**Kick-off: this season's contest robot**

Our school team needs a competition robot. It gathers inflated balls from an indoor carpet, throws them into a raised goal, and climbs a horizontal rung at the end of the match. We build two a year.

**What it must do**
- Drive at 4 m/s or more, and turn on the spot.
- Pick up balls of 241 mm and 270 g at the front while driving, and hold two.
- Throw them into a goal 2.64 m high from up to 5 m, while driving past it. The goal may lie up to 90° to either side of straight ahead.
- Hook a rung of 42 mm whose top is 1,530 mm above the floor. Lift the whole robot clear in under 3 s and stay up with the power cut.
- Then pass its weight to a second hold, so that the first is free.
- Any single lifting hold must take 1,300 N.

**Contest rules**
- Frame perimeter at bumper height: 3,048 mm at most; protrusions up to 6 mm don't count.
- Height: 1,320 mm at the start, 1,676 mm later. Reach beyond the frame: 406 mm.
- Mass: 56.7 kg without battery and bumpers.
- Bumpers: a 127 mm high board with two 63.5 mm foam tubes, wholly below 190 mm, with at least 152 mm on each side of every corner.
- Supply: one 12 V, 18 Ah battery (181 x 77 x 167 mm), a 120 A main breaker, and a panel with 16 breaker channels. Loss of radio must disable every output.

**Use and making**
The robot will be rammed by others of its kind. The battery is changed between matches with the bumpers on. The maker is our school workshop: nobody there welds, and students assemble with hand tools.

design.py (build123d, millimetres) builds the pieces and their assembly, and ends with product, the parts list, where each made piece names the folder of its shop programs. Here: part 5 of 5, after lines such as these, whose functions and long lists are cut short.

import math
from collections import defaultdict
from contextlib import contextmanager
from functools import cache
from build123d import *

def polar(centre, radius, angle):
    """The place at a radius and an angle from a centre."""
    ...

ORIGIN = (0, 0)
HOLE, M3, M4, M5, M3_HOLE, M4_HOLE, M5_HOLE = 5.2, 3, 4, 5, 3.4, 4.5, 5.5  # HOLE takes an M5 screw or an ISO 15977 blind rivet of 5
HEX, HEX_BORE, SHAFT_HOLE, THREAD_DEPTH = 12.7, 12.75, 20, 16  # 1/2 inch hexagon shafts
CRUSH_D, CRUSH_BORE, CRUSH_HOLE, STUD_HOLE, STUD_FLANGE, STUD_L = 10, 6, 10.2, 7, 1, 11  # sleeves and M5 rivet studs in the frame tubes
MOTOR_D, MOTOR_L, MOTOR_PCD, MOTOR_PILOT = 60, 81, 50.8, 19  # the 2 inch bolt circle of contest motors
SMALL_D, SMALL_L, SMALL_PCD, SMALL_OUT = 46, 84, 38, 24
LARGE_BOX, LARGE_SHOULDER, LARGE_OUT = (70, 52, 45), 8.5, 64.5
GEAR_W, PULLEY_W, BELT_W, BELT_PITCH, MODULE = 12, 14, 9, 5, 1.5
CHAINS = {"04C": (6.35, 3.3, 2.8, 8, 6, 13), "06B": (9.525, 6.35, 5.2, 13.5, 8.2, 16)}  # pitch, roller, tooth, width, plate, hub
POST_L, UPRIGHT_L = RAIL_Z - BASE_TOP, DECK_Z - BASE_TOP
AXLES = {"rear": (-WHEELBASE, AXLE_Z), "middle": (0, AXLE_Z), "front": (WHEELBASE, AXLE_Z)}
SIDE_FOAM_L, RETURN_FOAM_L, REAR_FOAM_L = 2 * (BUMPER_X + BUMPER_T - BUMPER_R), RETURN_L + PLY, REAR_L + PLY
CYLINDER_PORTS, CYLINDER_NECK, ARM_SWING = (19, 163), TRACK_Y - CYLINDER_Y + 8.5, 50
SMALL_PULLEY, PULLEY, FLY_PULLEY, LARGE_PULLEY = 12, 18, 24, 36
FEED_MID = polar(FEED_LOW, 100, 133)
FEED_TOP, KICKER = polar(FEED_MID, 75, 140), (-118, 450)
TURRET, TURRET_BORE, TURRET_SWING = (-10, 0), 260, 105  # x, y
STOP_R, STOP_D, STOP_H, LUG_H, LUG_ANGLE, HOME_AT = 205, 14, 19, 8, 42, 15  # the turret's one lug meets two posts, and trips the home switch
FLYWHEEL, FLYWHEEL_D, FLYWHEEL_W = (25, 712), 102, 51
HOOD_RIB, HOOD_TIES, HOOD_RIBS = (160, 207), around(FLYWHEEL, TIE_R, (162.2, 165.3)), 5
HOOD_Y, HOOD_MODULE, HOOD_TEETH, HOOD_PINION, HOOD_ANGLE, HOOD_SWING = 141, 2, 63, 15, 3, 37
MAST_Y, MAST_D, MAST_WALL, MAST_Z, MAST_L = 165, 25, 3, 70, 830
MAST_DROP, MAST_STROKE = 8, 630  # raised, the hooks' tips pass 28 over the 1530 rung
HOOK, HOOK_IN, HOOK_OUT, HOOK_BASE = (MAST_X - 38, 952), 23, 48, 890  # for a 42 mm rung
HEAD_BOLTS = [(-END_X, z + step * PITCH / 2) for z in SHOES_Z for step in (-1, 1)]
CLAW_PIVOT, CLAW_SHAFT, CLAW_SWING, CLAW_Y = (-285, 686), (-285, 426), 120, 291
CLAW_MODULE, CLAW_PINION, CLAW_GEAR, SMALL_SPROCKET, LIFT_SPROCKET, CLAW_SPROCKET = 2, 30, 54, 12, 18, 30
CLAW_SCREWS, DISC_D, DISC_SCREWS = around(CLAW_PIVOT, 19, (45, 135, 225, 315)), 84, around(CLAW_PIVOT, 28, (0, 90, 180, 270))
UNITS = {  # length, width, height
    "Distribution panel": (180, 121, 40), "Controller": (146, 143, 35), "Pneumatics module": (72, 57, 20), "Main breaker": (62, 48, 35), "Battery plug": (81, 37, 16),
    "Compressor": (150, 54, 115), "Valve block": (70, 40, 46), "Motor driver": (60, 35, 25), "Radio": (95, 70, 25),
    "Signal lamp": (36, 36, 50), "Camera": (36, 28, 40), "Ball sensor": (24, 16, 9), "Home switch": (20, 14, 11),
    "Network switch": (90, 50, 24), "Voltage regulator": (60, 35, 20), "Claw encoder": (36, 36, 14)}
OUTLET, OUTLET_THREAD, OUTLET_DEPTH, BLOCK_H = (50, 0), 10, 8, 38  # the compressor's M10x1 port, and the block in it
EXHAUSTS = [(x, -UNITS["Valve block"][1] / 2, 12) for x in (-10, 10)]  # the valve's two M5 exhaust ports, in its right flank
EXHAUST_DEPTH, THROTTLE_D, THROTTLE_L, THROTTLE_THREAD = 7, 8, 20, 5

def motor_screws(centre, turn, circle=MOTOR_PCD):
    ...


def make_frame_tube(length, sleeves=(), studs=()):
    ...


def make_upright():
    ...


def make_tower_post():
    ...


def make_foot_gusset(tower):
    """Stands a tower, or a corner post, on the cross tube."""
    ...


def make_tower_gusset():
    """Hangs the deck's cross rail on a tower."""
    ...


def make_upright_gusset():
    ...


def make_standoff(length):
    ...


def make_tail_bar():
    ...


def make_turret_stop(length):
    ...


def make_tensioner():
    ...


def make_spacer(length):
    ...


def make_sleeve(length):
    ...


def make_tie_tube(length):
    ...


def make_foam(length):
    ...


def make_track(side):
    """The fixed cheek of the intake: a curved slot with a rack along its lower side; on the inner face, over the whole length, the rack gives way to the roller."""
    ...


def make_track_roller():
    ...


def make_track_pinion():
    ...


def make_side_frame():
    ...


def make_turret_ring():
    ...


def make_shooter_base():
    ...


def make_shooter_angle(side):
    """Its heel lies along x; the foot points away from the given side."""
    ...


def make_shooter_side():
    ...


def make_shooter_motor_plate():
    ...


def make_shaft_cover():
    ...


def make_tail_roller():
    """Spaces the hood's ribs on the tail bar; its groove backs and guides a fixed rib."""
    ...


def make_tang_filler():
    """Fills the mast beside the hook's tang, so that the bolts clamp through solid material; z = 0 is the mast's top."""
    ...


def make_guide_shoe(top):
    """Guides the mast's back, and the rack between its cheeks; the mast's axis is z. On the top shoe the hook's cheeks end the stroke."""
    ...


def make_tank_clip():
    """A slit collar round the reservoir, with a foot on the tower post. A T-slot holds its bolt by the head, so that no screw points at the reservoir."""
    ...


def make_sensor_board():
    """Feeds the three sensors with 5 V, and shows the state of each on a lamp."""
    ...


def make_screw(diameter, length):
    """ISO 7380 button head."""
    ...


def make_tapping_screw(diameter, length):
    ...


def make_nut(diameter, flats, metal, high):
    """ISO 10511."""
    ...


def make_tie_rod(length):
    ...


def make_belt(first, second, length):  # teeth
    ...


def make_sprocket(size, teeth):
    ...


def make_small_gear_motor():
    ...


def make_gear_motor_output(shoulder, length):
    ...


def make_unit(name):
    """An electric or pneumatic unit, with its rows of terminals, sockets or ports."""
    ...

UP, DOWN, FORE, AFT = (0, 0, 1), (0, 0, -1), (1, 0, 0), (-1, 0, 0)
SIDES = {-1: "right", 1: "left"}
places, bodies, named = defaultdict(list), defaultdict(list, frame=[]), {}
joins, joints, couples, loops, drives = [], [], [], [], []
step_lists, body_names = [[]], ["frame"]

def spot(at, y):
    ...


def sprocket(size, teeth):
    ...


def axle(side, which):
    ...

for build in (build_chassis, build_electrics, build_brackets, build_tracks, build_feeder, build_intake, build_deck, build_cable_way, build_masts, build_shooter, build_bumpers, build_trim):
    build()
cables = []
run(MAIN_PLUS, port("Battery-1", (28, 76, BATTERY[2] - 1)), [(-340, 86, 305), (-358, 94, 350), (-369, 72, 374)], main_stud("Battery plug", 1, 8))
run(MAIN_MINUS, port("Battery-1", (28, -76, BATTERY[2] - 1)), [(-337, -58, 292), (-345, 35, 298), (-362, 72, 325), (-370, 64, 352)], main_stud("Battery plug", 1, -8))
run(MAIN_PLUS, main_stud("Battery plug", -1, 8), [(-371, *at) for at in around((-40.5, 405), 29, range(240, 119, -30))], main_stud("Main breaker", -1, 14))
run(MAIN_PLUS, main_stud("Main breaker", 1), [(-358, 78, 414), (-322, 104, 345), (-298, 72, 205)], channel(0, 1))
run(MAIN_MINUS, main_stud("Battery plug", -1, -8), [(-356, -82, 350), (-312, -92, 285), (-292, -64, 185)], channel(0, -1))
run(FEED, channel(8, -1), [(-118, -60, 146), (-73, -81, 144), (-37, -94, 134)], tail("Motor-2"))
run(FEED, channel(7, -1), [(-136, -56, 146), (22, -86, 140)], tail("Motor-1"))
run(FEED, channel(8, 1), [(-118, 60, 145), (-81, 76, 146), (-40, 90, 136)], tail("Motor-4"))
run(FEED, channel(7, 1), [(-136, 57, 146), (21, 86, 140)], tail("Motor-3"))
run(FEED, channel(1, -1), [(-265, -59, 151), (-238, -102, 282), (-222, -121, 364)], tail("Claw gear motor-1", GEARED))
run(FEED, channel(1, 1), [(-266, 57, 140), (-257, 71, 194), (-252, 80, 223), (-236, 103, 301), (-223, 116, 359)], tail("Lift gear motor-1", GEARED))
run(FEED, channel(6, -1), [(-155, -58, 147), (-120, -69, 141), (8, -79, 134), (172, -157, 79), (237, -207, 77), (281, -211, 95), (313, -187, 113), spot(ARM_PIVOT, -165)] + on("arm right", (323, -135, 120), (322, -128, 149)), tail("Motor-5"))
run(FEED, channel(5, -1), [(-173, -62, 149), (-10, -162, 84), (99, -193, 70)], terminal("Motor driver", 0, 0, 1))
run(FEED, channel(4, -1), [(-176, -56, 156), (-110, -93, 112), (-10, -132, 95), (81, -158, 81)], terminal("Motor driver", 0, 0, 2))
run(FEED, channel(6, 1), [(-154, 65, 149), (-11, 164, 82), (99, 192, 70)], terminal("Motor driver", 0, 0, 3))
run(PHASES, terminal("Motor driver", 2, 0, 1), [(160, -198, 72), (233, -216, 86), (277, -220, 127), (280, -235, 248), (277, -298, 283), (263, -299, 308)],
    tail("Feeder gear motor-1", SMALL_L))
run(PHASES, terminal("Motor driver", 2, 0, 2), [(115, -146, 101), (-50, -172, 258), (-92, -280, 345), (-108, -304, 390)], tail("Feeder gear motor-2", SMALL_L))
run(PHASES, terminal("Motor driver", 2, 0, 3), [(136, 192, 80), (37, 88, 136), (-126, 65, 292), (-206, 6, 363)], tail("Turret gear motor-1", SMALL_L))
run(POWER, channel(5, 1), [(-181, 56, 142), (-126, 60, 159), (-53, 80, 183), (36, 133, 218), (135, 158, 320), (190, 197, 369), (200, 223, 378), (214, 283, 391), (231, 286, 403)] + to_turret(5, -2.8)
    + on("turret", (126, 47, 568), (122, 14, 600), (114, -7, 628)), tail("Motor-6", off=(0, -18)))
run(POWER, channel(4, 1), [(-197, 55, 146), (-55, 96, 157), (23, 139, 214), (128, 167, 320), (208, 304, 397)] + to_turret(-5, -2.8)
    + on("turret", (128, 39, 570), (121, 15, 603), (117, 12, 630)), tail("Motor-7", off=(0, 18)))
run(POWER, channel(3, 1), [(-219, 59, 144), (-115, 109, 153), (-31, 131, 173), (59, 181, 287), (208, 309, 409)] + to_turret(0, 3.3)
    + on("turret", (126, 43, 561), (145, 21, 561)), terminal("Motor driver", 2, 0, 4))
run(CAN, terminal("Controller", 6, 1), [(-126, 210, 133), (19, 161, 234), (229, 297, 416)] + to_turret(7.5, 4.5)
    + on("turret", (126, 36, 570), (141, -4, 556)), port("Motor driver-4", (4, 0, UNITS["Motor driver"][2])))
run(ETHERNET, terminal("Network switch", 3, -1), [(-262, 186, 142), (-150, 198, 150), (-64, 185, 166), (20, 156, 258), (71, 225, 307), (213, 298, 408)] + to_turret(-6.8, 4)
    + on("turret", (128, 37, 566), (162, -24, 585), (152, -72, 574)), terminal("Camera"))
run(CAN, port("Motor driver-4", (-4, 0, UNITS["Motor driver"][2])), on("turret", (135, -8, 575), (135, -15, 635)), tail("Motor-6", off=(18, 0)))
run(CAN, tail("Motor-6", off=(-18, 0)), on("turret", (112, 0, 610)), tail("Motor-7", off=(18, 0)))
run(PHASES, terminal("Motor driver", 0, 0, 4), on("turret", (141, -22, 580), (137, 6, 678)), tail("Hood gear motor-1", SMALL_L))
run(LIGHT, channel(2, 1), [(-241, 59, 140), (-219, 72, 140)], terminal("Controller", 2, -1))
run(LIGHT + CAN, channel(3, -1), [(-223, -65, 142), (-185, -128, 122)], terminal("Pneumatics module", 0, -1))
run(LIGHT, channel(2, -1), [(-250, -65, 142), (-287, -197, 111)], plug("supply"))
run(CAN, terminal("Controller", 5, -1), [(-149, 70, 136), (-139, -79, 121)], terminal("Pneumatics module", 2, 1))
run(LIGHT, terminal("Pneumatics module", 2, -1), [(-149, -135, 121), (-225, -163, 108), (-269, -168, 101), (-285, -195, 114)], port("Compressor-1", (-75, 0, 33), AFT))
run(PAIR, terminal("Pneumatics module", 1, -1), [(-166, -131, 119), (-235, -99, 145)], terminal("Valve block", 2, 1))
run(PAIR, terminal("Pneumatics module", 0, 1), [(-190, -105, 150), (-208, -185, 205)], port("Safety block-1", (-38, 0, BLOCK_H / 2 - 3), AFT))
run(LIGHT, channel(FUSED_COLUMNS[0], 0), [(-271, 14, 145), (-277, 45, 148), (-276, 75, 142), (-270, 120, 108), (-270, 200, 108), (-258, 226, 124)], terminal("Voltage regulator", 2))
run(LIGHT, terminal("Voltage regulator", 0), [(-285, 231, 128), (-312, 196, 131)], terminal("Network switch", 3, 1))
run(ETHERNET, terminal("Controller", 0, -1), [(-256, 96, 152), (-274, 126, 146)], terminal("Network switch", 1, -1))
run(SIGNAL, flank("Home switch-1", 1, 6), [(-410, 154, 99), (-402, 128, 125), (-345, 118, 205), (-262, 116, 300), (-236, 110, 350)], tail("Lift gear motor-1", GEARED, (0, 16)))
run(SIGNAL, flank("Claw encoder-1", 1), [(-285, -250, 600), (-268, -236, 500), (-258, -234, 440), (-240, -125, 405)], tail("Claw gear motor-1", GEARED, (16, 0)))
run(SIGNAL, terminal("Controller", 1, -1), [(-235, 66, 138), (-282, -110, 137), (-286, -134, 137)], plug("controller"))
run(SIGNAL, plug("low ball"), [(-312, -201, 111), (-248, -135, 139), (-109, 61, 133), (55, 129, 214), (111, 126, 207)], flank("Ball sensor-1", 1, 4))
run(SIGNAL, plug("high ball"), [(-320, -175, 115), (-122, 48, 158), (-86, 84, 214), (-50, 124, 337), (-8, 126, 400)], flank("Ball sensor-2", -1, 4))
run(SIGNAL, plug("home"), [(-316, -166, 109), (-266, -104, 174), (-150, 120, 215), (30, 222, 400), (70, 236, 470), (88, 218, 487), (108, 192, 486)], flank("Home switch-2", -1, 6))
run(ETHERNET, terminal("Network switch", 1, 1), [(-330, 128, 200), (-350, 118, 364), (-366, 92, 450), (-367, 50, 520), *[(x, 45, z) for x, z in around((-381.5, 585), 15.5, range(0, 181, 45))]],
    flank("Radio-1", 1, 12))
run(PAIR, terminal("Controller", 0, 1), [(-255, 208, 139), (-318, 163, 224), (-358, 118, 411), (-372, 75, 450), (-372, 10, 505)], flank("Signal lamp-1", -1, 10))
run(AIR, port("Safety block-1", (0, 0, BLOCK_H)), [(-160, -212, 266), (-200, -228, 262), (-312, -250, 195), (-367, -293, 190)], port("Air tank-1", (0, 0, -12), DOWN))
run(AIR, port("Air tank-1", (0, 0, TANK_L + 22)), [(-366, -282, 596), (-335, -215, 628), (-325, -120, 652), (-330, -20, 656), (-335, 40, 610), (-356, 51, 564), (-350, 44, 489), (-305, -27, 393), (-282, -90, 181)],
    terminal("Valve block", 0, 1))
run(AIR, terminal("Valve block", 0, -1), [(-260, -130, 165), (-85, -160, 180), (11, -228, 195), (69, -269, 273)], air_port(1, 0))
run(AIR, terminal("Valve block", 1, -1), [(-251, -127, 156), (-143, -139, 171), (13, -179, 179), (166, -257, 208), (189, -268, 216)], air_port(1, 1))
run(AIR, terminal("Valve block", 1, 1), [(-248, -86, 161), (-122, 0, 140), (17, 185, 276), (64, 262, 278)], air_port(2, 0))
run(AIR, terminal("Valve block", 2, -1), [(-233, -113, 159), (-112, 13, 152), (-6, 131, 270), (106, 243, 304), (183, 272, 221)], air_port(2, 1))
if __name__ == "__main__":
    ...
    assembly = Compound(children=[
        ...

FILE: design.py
        *[place * make_screw(M5, 35) for place in places["Screw M5x35"]],  # Screw M5x35
        *[place * make_screw(M5, 40) for place in places["Screw M5x40"]],  # Screw M5x40
        *[place * make_screw(M5, 45) for place in places["Screw M5x45"]],  # Screw M5x45
        *[place * make_screw(M5, 55) for place in places["Screw M5x55"]],  # Screw M5x55
        *[place * make_sensor_board() for place in places["Sensor board"]],  # Sensor board
        *[place * make_shaft_cover() for place in places["Shaft cover"]],  # Shaft cover
        *[place * make_shooter_angle(1) for place in places["Shooter angle left"]],  # Shooter angle left
        *[place * make_shooter_angle(-1) for place in places["Shooter angle right"]],  # Shooter angle right
        *[place * make_shooter_base() for place in places["Shooter base"]],  # Shooter base
        *[place * make_shooter_motor_plate() for place in places["Shooter motor plate"]],  # Shooter motor plate
        *[place * make_shooter_side() for place in places["Shooter side"]],  # Shooter side
        *[place * make_frame_tube(POST_L) for place in places["Short tube"]],  # Short tube
        *[place * make_foam(SIDE_FOAM_L) for place in places["Side foam"]],  # Side foam
        *[place * make_side_frame() for place in places["Side frame"]],  # Side frame
        *[place * make_unit("Signal lamp") for place in places["Signal lamp"]],  # Signal lamp
        *[place * make_sleeve(1.5) for place in places["Sleeve 1.5"]],  # Sleeve 1.5
        *[place * make_sleeve(3.5) for place in places["Sleeve 3.5"]],  # Sleeve 3.5
        *[place * make_sleeve(23.5) for place in places["Sleeve 23.5"]],  # Sleeve 23.5
        *[place * make_sleeve(24.5) for place in places["Sleeve 24.5"]],  # Sleeve 24.5
        *[place * make_sleeve(29.5) for place in places["Sleeve 29.5"]],  # Sleeve 29.5
        *[place * make_nut(M3, 5.5, 2.4, 4) for place in places["Small nut"]],  # Small nut
        *[place * make_spacer(2) for place in places["Spacer 2"]],  # Spacer 2
        *[place * make_spacer(5) for place in places["Spacer 5"]],  # Spacer 5
        *[place * make_spacer(5.5) for place in places["Spacer 5.5"]],  # Spacer 5.5
        *[place * make_spacer(6.5) for place in places["Spacer 6.5"]],  # Spacer 6.5
        *[place * make_spacer(7) for place in places["Spacer 7"]],  # Spacer 7
        *[place * make_spacer(9) for place in places["Spacer 9"]],  # Spacer 9
        *[place * make_spacer(10.5) for place in places["Spacer 10.5"]],  # Spacer 10.5
        *[place * make_spacer(12) for place in places["Spacer 12"]],  # Spacer 12
        *[place * make_spacer(13) for place in places["Spacer 13"]],  # Spacer 13
        *[place * make_spacer(14.5) for place in places["Spacer 14.5"]],  # Spacer 14.5
        *[place * make_spacer(15) for place in places["Spacer 15"]],  # Spacer 15
        *[place * make_spacer(16) for place in places["Spacer 16"]],  # Spacer 16
        *[place * make_spacer(21) for place in places["Spacer 21"]],  # Spacer 21
        *[place * make_spacer(22.5) for place in places["Spacer 22.5"]],  # Spacer 22.5
        *[place * make_spacer(26) for place in places["Spacer 26"]],  # Spacer 26
        *[place * make_spacer(26.5) for place in places["Spacer 26.5"]],  # Spacer 26.5
        *[place * make_spacer(28.5) for place in places["Spacer 28.5"]],  # Spacer 28.5
        *[place * make_spacer(29.5) for place in places["Spacer 29.5"]],  # Spacer 29.5
        *[place * make_spacer(30) for place in places["Spacer 30"]],  # Spacer 30
        *[place * make_spacer(32) for place in places["Spacer 32"]],  # Spacer 32
        *[place * make_spacer(36) for place in places["Spacer 36"]],  # Spacer 36
        *[place * make_spacer(37) for place in places["Spacer 37"]],  # Spacer 37
        *[place * make_spacer(39.5) for place in places["Spacer 39.5"]],  # Spacer 39.5
        *[place * make_spacer(40) for place in places["Spacer 40"]],  # Spacer 40
        *[place * make_spacer(45.5) for place in places["Spacer 45.5"]],  # Spacer 45.5
        *[place * make_spacer(47) for place in places["Spacer 47"]],  # Spacer 47
        *[place * make_spacer(48) for place in places["Spacer 48"]],  # Spacer 48
        *[place * make_spacer(60.5) for place in places["Spacer 60.5"]],  # Spacer 60.5
        *[place * make_spacer(74) for place in places["Spacer 74"]],  # Spacer 74
        *[place * make_spacer(75) for place in places["Spacer 75"]],  # Spacer 75
        *[place * make_spacer(75.5) for place in places["Spacer 75.5"]],  # Spacer 75.5
        *[place * make_spacer(98) for place in places["Spacer 98"]],  # Spacer 98
        *[place * make_spacer(105) for place in places["Spacer 105"]],  # Spacer 105
        *[place * make_sprocket("04C", 16) for place in places["Sprocket 04C 16T"]],  # Sprocket 04C 16T
        *[place * make_sprocket("06B", 12) for place in places["Sprocket 06B 12T"]],  # Sprocket 06B 12T
        *[place * make_sprocket("06B", 18) for place in places["Sprocket 06B 18T"]],  # Sprocket 06B 18T
        *[place * make_sprocket("06B", 30) for place in places["Sprocket 06B 30T"]],  # Sprocket 06B 30T
        *[place * make_standoff(21) for place in places["Standoff 21"]],  # Standoff 21
        *[place * make_standoff(22) for place in places["Standoff 22"]],  # Standoff 22
        *[place * make_standoff(30) for place in places["Standoff 30"]],  # Standoff 30
        *[place * make_standoff(34) for place in places["Standoff 34"]],  # Standoff 34
        *[place * make_standoff(47) for place in places["Standoff 47"]],  # Standoff 47
        *[place * make_standoff(60) for place in places["Standoff 60"]],  # Standoff 60
        *[place * make_standoff(95) for place in places["Standoff 95"]],  # Standoff 95
        *[place * make_turret_stop(STOP_H) for place in places["Stop post"]],  # Stop post
        *[place * make_tail_bar() for place in places["Tail bar"]],  # Tail bar
        *[place * make_tail_roller() for place in places["Tail roller"]],  # Tail roller
        *[place * make_tang_filler() for place in places["Tang filler"]],  # Tang filler
        *[place * make_tank_clip() for place in places["Tank clip"]],  # Tank clip
        *[place * make_tapping_screw(2.9, 16) for place in places["Tapping screw 2.9x16"]],  # Tapping screw 2.9x16
        *[place * make_tapping_screw(3.5, 13) for place in places["Tapping screw 3.5x13"]],  # Tapping screw 3.5x13
        *[place * make_tapping_screw(4.2, 16) for place in places["Tapping screw 4.2x16"]],  # Tapping screw 4.2x16
        *[place * make_tapping_screw(4.2, 45) for place in places["Tapping screw 4.2x45"]],  # Tapping screw 4.2x45
        *[place * make_tensioner() for place in places["Tensioner"]],  # Tensioner
        *[place * make_tie_rod(300) for place in places["Tie rod 300"]],  # Tie rod 300
        *[place * make_tie_rod(308) for place in places["Tie rod 308"]],  # Tie rod 308
        *[place * make_tie_rod(316) for place in places["Tie rod 316"]],  # Tie rod 316
        *[place * make_tie_tube(2) for place in places["Tie tube 2"]],  # Tie tube 2
        *[place * make_tie_tube(8) for place in places["Tie tube 8"]],  # Tie tube 8
        *[place * make_tie_tube(9) for place in places["Tie tube 9"]],  # Tie tube 9
        *[place * make_tie_tube(44.5) for place in places["Tie tube 44.5"]],  # Tie tube 44.5
        *[place * make_tie_tube(65) for place in places["Tie tube 65"]],  # Tie tube 65
        *[place * make_tie_tube(73.25) for place in places["Tie tube 73.25"]],  # Tie tube 73.25
        *[place * make_tie_tube(110) for place in places["Tie tube 110"]],  # Tie tube 110
        *[place * make_belt(PULLEY, PULLEY, math.dist(FEED_MID, FEED_TOP)) for place in places["Top belt"]],  # Top belt
        *[place * make_guide_shoe(True) for place in places["Top shoe"]],  # Top shoe
        *[place * make_foot_gusset(True) for place in places["Tower foot"]],  # Tower foot
        *[place * make_tower_gusset() for place in places["Tower gusset"]],  # Tower gusset
        *[place * make_tower_post() for place in places["Tower post"]],  # Tower post
        *[place * make_track(1) for place in places["Track left"]],  # Track left
        *[place * make_track_pinion() for place in places["Track pinion"]],  # Track pinion
        *[place * make_track(-1) for place in places["Track right"]],  # Track right
        *[place * make_track_roller() for place in places["Track roller"]],  # Track roller
        *[place * make_small_gear_motor() for place in places["Turret gear motor"]],  # Turret gear motor
        *[place * make_turret_stop(LUG_H) for place in places["Turret lug"]],  # Turret lug
        *[place * make_gear_motor_output(SMALL_OUT - GEAR_W, SMALL_OUT) for place in places["Turret motor output"]],  # Turret motor output
        *[place * make_turret_ring() for place in places["Turret ring"]],  # Turret ring
        *[place * make_upright() for place in places["Upright"]],  # Upright
        *[place * make_upright_gusset() for place in places["Upright gusset"]],  # Upright gusset
        *[place * make_unit("Valve block") for place in places["Valve block"]],  # Valve block
        *[place * make_unit("Voltage regulator") for place in places["Voltage regulator"]],  # Voltage regulator
        *[place * make_standoff(40) for place in places["White standoff 40"]],  # White standoff 40
        *[place * make_standoff(53) for place in places["White standoff 53"]],  # White standoff 53
    ])

    def made(material, finish, folder=None):
        return {"material": material, "finish": finish} | ({"folder": folder} if folder else {})

    def bought(name, material, finish, grams=None, threads=None, **more):
        return {"bought": name, "material": material, "finish": finish} | ({"grams": grams} if grams else {}) | ({"threads": threads} if threads else {}) | more

    def tapped(centres, diameter, start, end):
        return [{"male": False, "d": diameter, "pitch": {M4: 0.7, M5: 0.8, OUTLET_THREAD: 1}[diameter], "from": [*at, start], "to": [*at, end]} for at in centres]

    def male(diameter, pitch, start, end):
        return [{"male": True, "d": diameter, "pitch": pitch, "from": [0, 0, start], "to": [0, 0, end]}]

    def sized(family):
        """The pieces of a family, each with its size."""
        return [(name, name[len(family) + 1:]) for name in places if name.startswith(family + " ") and name[len(family) + 1] in "0123456789mM"]

    ALU, BENT, STEEL, POM = "aluminium 6061-T6", "aluminium 5052-H32", "steel C45", "acetal (POM)"
    BRIGHT, WHITE, GREY, BLACK, BLUE, RED, GREEN = "aluminium", "#f2f2ee plastic", "#8c8e91 plastic", "#17181a plastic", "#1d2f8f fabric", "#c4142b fabric", "#3f9a3a rubber"
    pieces = {name: made(ALU, BRIGHT) for name in (
        "Belly pan", "Cross tube", "Drive rail", "Short tube", "Upright", "Tower post", "Long rail", "Front rail", "Cross rail", "Deck rail", "Deck beam", "Deck",
        "Corner cleat", "Tower foot", "Post foot", "Tower gusset", "Beam strap", "Crush sleeve", "Tail bar", "Stop post",
        "Rear gusset", "Front gusset", "Upright gusset", "Knee gusset", "Deck gusset", "Nose gusset", "Gearbox plate", "Gearbox motor plate",
        "Cross rod", "Chain tray", "Motor shim", "Shooter base", "Shooter angle left", "Shooter angle right", "Shooter side", "Shooter motor plate",
        "Shaft cover", "Hood sector", "Hood rib", "Fixed rib", "Head plate", "Bracket inner", "Bracket outer", "Bracket web", "Bearing disc", "Claw")}
    pieces |= {name: made(BENT, BRIGHT) for name in ("Bumper hanger", "Hood cap", "Brow", "Battery cradle")}
    pieces |= {name: made(POM, WHITE) for name in (
        "Track left", "Track right", "Track roller", "Carriage", "Side frame", "Arm plate", "Pivot bracket", "Feeder plate", "Feeder mount", "Ramp rib", "Bearing hub", "Hook cheek")}
    pieces |= {name: made(POM, BLACK) for name in ("Guide roller", "Tail roller", "Tensioner", "Mast foot")} | {name: made(POM, GREY) for name in ("Turret ring", "Track pinion")}
    pieces |= {name: made("plywood", "birch") for name in ("Bumper board", "Return board", "Rear board", "Electronics board", "Ear brace")}
    pieces |= {name: made("aluminium 7075-T6", BRIGHT) for name in ("Cylinder pin", "Hook core", "Mast")}
    pieces |= {name: made("foam", "#e8d43a foam") for name in ("Side foam", "Return foam", "Rear foam")}
    pieces |= {"Rack": made(STEEL, "steel"), "Turret lug": made("free-cutting steel 11SMnPb30", "steel"), "Peg": made(ALU, BRIGHT),
               "Red side panel": made("PC", "#c4142b plastic", "side_panel"), "Blue side panel": made("PC", "#141c3c plastic", "side_panel"),
               "Rear panel": made("PC", "#3f9fc8 plastic"), "Loop shelf": made("PC", "clear"),
               "Panel clip": made("PETG", "#e01a30 plastic"), "Chain clip": made("PETG", WHITE), "Black chain clip": made("PETG", BLACK, "chain_clip"),
               "Tank clip": made("PETG", BLACK), "Guide shoe": made("PA12", BLACK), "Top shoe": made("PA12", BLACK), "Tang filler": made("PA12", BLACK),
               "Sensor board": made("FR4", "green")}
    for colour, finish in (("Blue", BLUE), ("Red", RED)):
        pieces |= {f"{colour} {name}": made("fabric", finish) for name in ("bumper cover", "bottom cloth")}
    for family, material, finish in (("Hex shaft", "aluminium 7075-T6", "#1b1c1e anodised"), ("Pin", "free-cutting steel 11SMnPb30", "steel"), ("Standoff", ALU, BRIGHT), ("White standoff", POM, WHITE),
                                     ("Spacer", POM, BLACK), ("Sleeve", POM, WHITE), ("Tie tube", ALU, BRIGHT)):
        pieces |= {name: made(material, finish) for name, _ in sized(family)}
    pieces |= {"Hex shaft 343": made(STEEL, "blackened steel"), "Hex shaft 653": made("alloy steel 42CrMo4", "blackened steel")}  # flywheel and claw shafts
    for name, entry in pieces.items():
        entry.setdefault("folder", name.lower().replace(" ", "_").replace(".", "_"))

    pieces |= {name: {"bought": f"ISO7380 {size}", "finish": finish} for family, finish in (("Screw", "zinc steel"), ("Black screw", "blackened steel")) for name, size in sized(family)}
    pieces |= {name: {"bought": f"TAPPING {size}"} for name, size in sized("Tapping screw")}
    pieces |= {name: {"bought": f"ROD M5x{size}"} for name, size in sized("Tie rod")}
    RIVETS = {3.5: (8, "2.5 to 4"), 4: (10, "4 to 6"), 5: (10, "4 to 6"), 6: (10, "4 to 6"), 7: (12, "6 to 8"), 12: (16, "8 to 12"), 14: (20, "12 to 15")}
    pieces |= {f"Rivet {grip}": bought(f"blind rivet ISO 15977 5 x {length}, dome, aluminium, grip {span}", "aluminium AlMg3.5", BRIGHT, 1.3, set=True) for grip, (length, span) in RIVETS.items()}
    pieces |= {name: bought(f"spur gear {size}, 10 wide", "steel", "steel") for name, size in sized("Gear")}
    pieces |= {name: bought(f"timing pulley HTD 5M {size}, hexagon bore 1/2 inch", "aluminium", "#1b1c1e paint") for name, size in sized("Pulley")}
    pieces |= {name: bought(f"timing pulley HTD 5M {size}, bore 8 with flat", "aluminium", BRIGHT) for name, size in sized("Motor pulley")}
    pieces |= {name: bought(f"sprocket {size}, hexagon bore 1/2 inch", "aluminium 7075-T6", "#1b1c1e anodised") for name, size in sized("Sprocket")}
    pieces[sprocket("06B", CLAW_SPROCKET)[0]]["threads"] = tapped([(x - CLAW_PIVOT[0], z - CLAW_PIVOT[1]) for x, z in CLAW_SCREWS], M5, CHAINS["06B"][5], 1)
    for name, length in (("Arm belt", 410), ("Roller belt", 330), ("Feeder belt", 290), ("Top belt", 240), ("Flywheel belt", 305)):
        pieces[name] = bought(f"timing belt HTD 5M, 9 wide, {length} long", "rubber", "black rubber", length // 30, flexible=True)
    for name, size, links, grams in (("Drive chain", "04C", 106, 95), ("Claw chain", "06B", 76, 295), ("Lift chain", "06B", 110, 430)):
        pieces[name] = bought(f"roller chain {size}-1, {links} pitches with connecting link", "steel", "blackened steel", grams)
    for kind, name, grams in (("Feeder", "brushless gear motor 12 V 280 W with encoder, planetary 9:1", 290), ("Turret", "brushless gear motor 12 V 280 W with encoder, planetary 36:1", 340),
                              ("Hood", "brushless gear motor 12 V 280 W with encoder, planetary 250:1 with absolute encoder on its output", 400),
                              ("Lift", "brushless gear motor 12 V 780 W with driver, encoder and spring brake, planetary 20:1", 1150),
                              ("Claw", "brushless gear motor 12 V 780 W with driver, encoder and spring brake, planetary 100:1", 1150)):
        large = kind in ("Lift", "Claw")
        length = LARGE_OUT if large else SMALL_OUT
        pieces[f"{kind} gear motor"] = bought(name, "steel and aluminium", "black paint", grams, tapped(motor_screws(ORIGIN, 0, MOTOR_PCD if large else SMALL_PCD), M5 if large else M4, 0, -10))
        pieces[f"{kind} motor output"] = bought(name, "steel", "steel", None, tapped([ORIGIN], M5, length, length - THREAD_DEPTH))
    MOTOR, FLANGED, CYLINDER = "brushless motor 12 V 780 W, 6380 rpm, with driver and encoder", "flanged ball bearing FR8ZZ, hexagon bore 1/2 inch", "round air cylinder 20 x 100 with rod eye, 129 N at 4.1 bar"
    SMALL_FLANGED = "flanged ball bearing F608ZZ, 8 x 22 x 7"
    pieces |= {
        "Board spacer": bought("round spacer M3 x 5, bore 3.2, outside 6, nylon", "PA6", WHITE, 0.1),
        "Nut": {"bought": "ISO7040 M5"}, "Plain nut": {"bought": "ISO4032 M5"}, "Small nut": {"bought": "ISO10511 M3"}, "Hexagon bolt": {"bought": "ISO4017 M5x35"},
        "Rivet stud": bought("blind rivet stud M5 x 11, grip 0.5 to 3", "steel", "zinc steel", 4, male(M5, 0.8, STUD_FLANGE + STUD_L, STUD_FLANGE), set=True),
        "Magnet screw": bought("shaft end screw M5x10 with a diametral magnet in its washer head", "stainless steel 304", "stainless steel", 4, male(M5, 0.8, 0, -10)),
        "P-clip": bought("rubber-lined P-clip 23", "steel", "blackened steel", 12), "Bumper stop": bought("self-adhesive rubber buffer 20 x 6", "rubber", "black rubber", 2),
        "End screw": bought("shaft end screw M5x10, washer head 18, with thread-locking patch", "steel", "zinc steel", 4, male(M5, 0.8, 0, -10)),
        "Bearing outer": bought(FLANGED, "steel", "blackened steel", 15), "Bearing inner": bought(FLANGED, "steel", "steel", 7),
        "Motor bearing outer": bought(SMALL_FLANGED, "steel", "blackened steel", 9), "Motor bearing inner": bought(SMALL_FLANGED, "steel", "steel", 4),
        "Motor": bought(MOTOR, "steel and aluminium", "black paint", 480, tapped(motor_screws(ORIGIN, 0), M5, 0, -9)), "Motor shaft": bought(MOTOR, "steel", "steel", 20),
        "Cylinder barrel": bought(CYLINDER, "stainless steel 304", "stainless steel", 185), "Cylinder rod": bought(CYLINDER, "stainless steel 304", "chrome", 125),
        "Drive wheel": bought("traction wheel 102 x 25 with rubber tread, hexagon bore", "PC and rubber", "black rubber", 190),
        "Omni wheel": bought("omni wheel 102 x 25 with rubber rollers, hexagon bore", "PC and rubber", "black rubber", 180),
        "Flywheel": bought("shooter wheel 102 x 51, urethane 60A on aluminium, hexagon bore", "urethane and aluminium", "black rubber", 370),
        "Feed wheel": bought("compliant wheel 57 x 15, 35A, hexagon bore", "rubber", GREEN, 28),
        "Kicker wheel": bought("compliant wheel 76 x 15, 35A, hexagon bore", "rubber", GREEN, 45),
        "Roller hub": bought("roller wheel 60, hexagon bore", "PA6", BLACK, 24),
        "Omni rollers": bought("roller wheel 60, hexagon bore", "TPU", GREEN, 26),
        "Angled rollers left": bought("roller wheel 60, hexagon bore", "TPU", "#9b9c98 rubber", 26),
        "Angled rollers right": bought("roller wheel 60, hexagon bore", "TPU", "#9b9c98 rubber", 26),
        "Ring roller": bought("flanged track roller 22 x 15 with ball bearings", "steel", "steel", 38),
        "Cable chain": bought("cable chain 24 x 18, radius 62", "PA6", BLACK, 150),
        "Air tank": bought("air reservoir 0.8 l, 8.6 bar", "PP", BLACK, 290),
        "Battery": bought("sealed lead battery 12 V 18 Ah", "ABS and lead", "#8d9499 plastic", 5800),
        "Battery strap": bought("hook-and-loop strap 25 wide", "fabric", "black fabric", 25, flexible=True),
        "Distribution panel": bought("power distribution panel 12 V, 20 channels with breakers and fuses of 2 to 40 A", "PC", "#2b2d30 plastic", 750),
        "Controller": bought("robot controller 12 V 45 W with CAN, Ethernet and gyro", "PC", "#9a9da1 plastic", 350),
        "Pneumatics module": bought("pneumatics control module 12 V, 17 A compressor output", "PC", BLACK, 65),
        "Main breaker": bought("main circuit breaker and switch 120 A", "PC", "#2b2d30 plastic", 130),
        "Battery plug": bought("two-pole battery connector SB50, both halves", "PC", "#c4142b plastic", 70),
        "Compressor": bought("air compressor 12 V 120 W, 8.3 bar", "aluminium", BRIGHT, 1090, tapped([OUTLET], OUTLET_THREAD, UNITS["Compressor"][2], UNITS["Compressor"][2] - OUTLET_DEPTH - 2)),
        "Safety block": bought("outlet block M10x1 with relief valve 8.6 bar, pressure switch 6.5 to 8.3 bar and gauge", "brass", "brass", 210, male(OUTLET_THREAD, 1, 0, -OUTLET_DEPTH)),
        "Valve block": bought("5/2 solenoid valve 12 V on a manifold with regulator 4.1 bar, gauge and vent cock", "aluminium", BRIGHT, 320,
                              [{"male": False, "d": M5, "pitch": 0.8, "from": [x, y, z], "to": [x, y + EXHAUST_DEPTH, z]} for x, y, z in EXHAUSTS]),
        "Exhaust throttle": bought("exhaust throttle M5 with silencer and lock nut", "brass", "brass", 5, male(M5, 0.8, 0, -THROTTLE_THREAD)),
        "Motor driver": bought("brushless motor driver 12 V 60 A with CAN", "PC", BLACK, 113),
        "Radio": bought("wireless bridge 12 V 6 W", "ABS", WHITE, 180),
        "Network switch": bought("Ethernet switch 12 V 3 W, 4 ports with passive power over Ethernet", "ABS", BLACK, 90),
        "Voltage regulator": bought("buck-boost voltage regulator 12 V 2 A, input 5.5 to 16 V", "ABS", BLACK, 50),
        "Claw encoder": bought("absolute magnetic encoder 5 V", "ABS", BLACK, 15),
        "Signal lamp": bought("signal lamp 12 V 1 W", "PC", "#f08a1c plastic", 70),
        "Camera": bought("aiming camera 12 V 4 W with Ethernet", "ABS", BLACK, 60),
        "Home switch": bought("proximity switch 5 V", "ABS", BLACK, 10),
        "Ball sensor": bought("optical distance sensor 5 V", "ABS", BLACK, 8)}

    product = {
        "name": "Home Run contest robot with intake, turret shooter and climber",
        "yearly": 2,
        "pieces": pieces,
        "bodies": dict(bodies),
        "joins": joins,
        "joints": joints,
        "loops": loops,
        "couples": couples,
        "drives": drives,
        "stops": [*[{"joint": f"mast {hand}", "at": at, "between": [named[first, side], named[second, side]]}
                    for side, hand in SIDES.items() for at, first, second in ((-MAST_DROP, "cheek", "shoe"), (MAST_STROKE, "foot", "head"))],
                  *[{"joint": "turret", "at": way * TURRET_SWING, "between": [named["lug"], post]} for way, post in zip((-1, 1), named["stop posts"])],
                  {"joint": "hood", "at": HOOD_SWING, "between": ["Tail roller-2", "Fixed rib-1"]}],
        "rolls": {"along": FORE, "wheels": [[axle(side, which), named[axle(side, which)][-1]] for side in SIDES for which in AXLES]},
        "tools": [{"on": "Hood cap-1", "at": spot(polar(FLYWHEEL, 150, HOOD_RIB[0]), 0), "payload_kg": 0.27}],
        "cables": cables,
        "order": step_lists[0],
        "show": [{"move": {"arm left": ARM_SWING}, "seconds": 1}, {"move": {"roll": 300, "roller": 720, "feeder": 720}, "seconds": 1.2},
                 {"move": {"arm left": 0, "turret": 50, "hood": 30}, "seconds": 1}, {"move": {"flywheel": 1080, "kicker": -720}, "seconds": 0.8},
                 {"move": {"turret": 0, "hood": 0, "lift shaft": -2400, "claw right": CLAW_SWING}, "seconds": 1.3}, {"move": {"lift shaft": 29}, "seconds": 1.3},
                 {"move": {"claw right": 103}, "seconds": 0.4}],
        "spec": {"grams": 66000, "volts": 12, "loads": [{"on": named["hook", side], "newtons": 1300, "way": UP, "at": spot(polar(HOOK, HOOK_IN, 90), side * MAST_Y)} for side in SIDES]}}
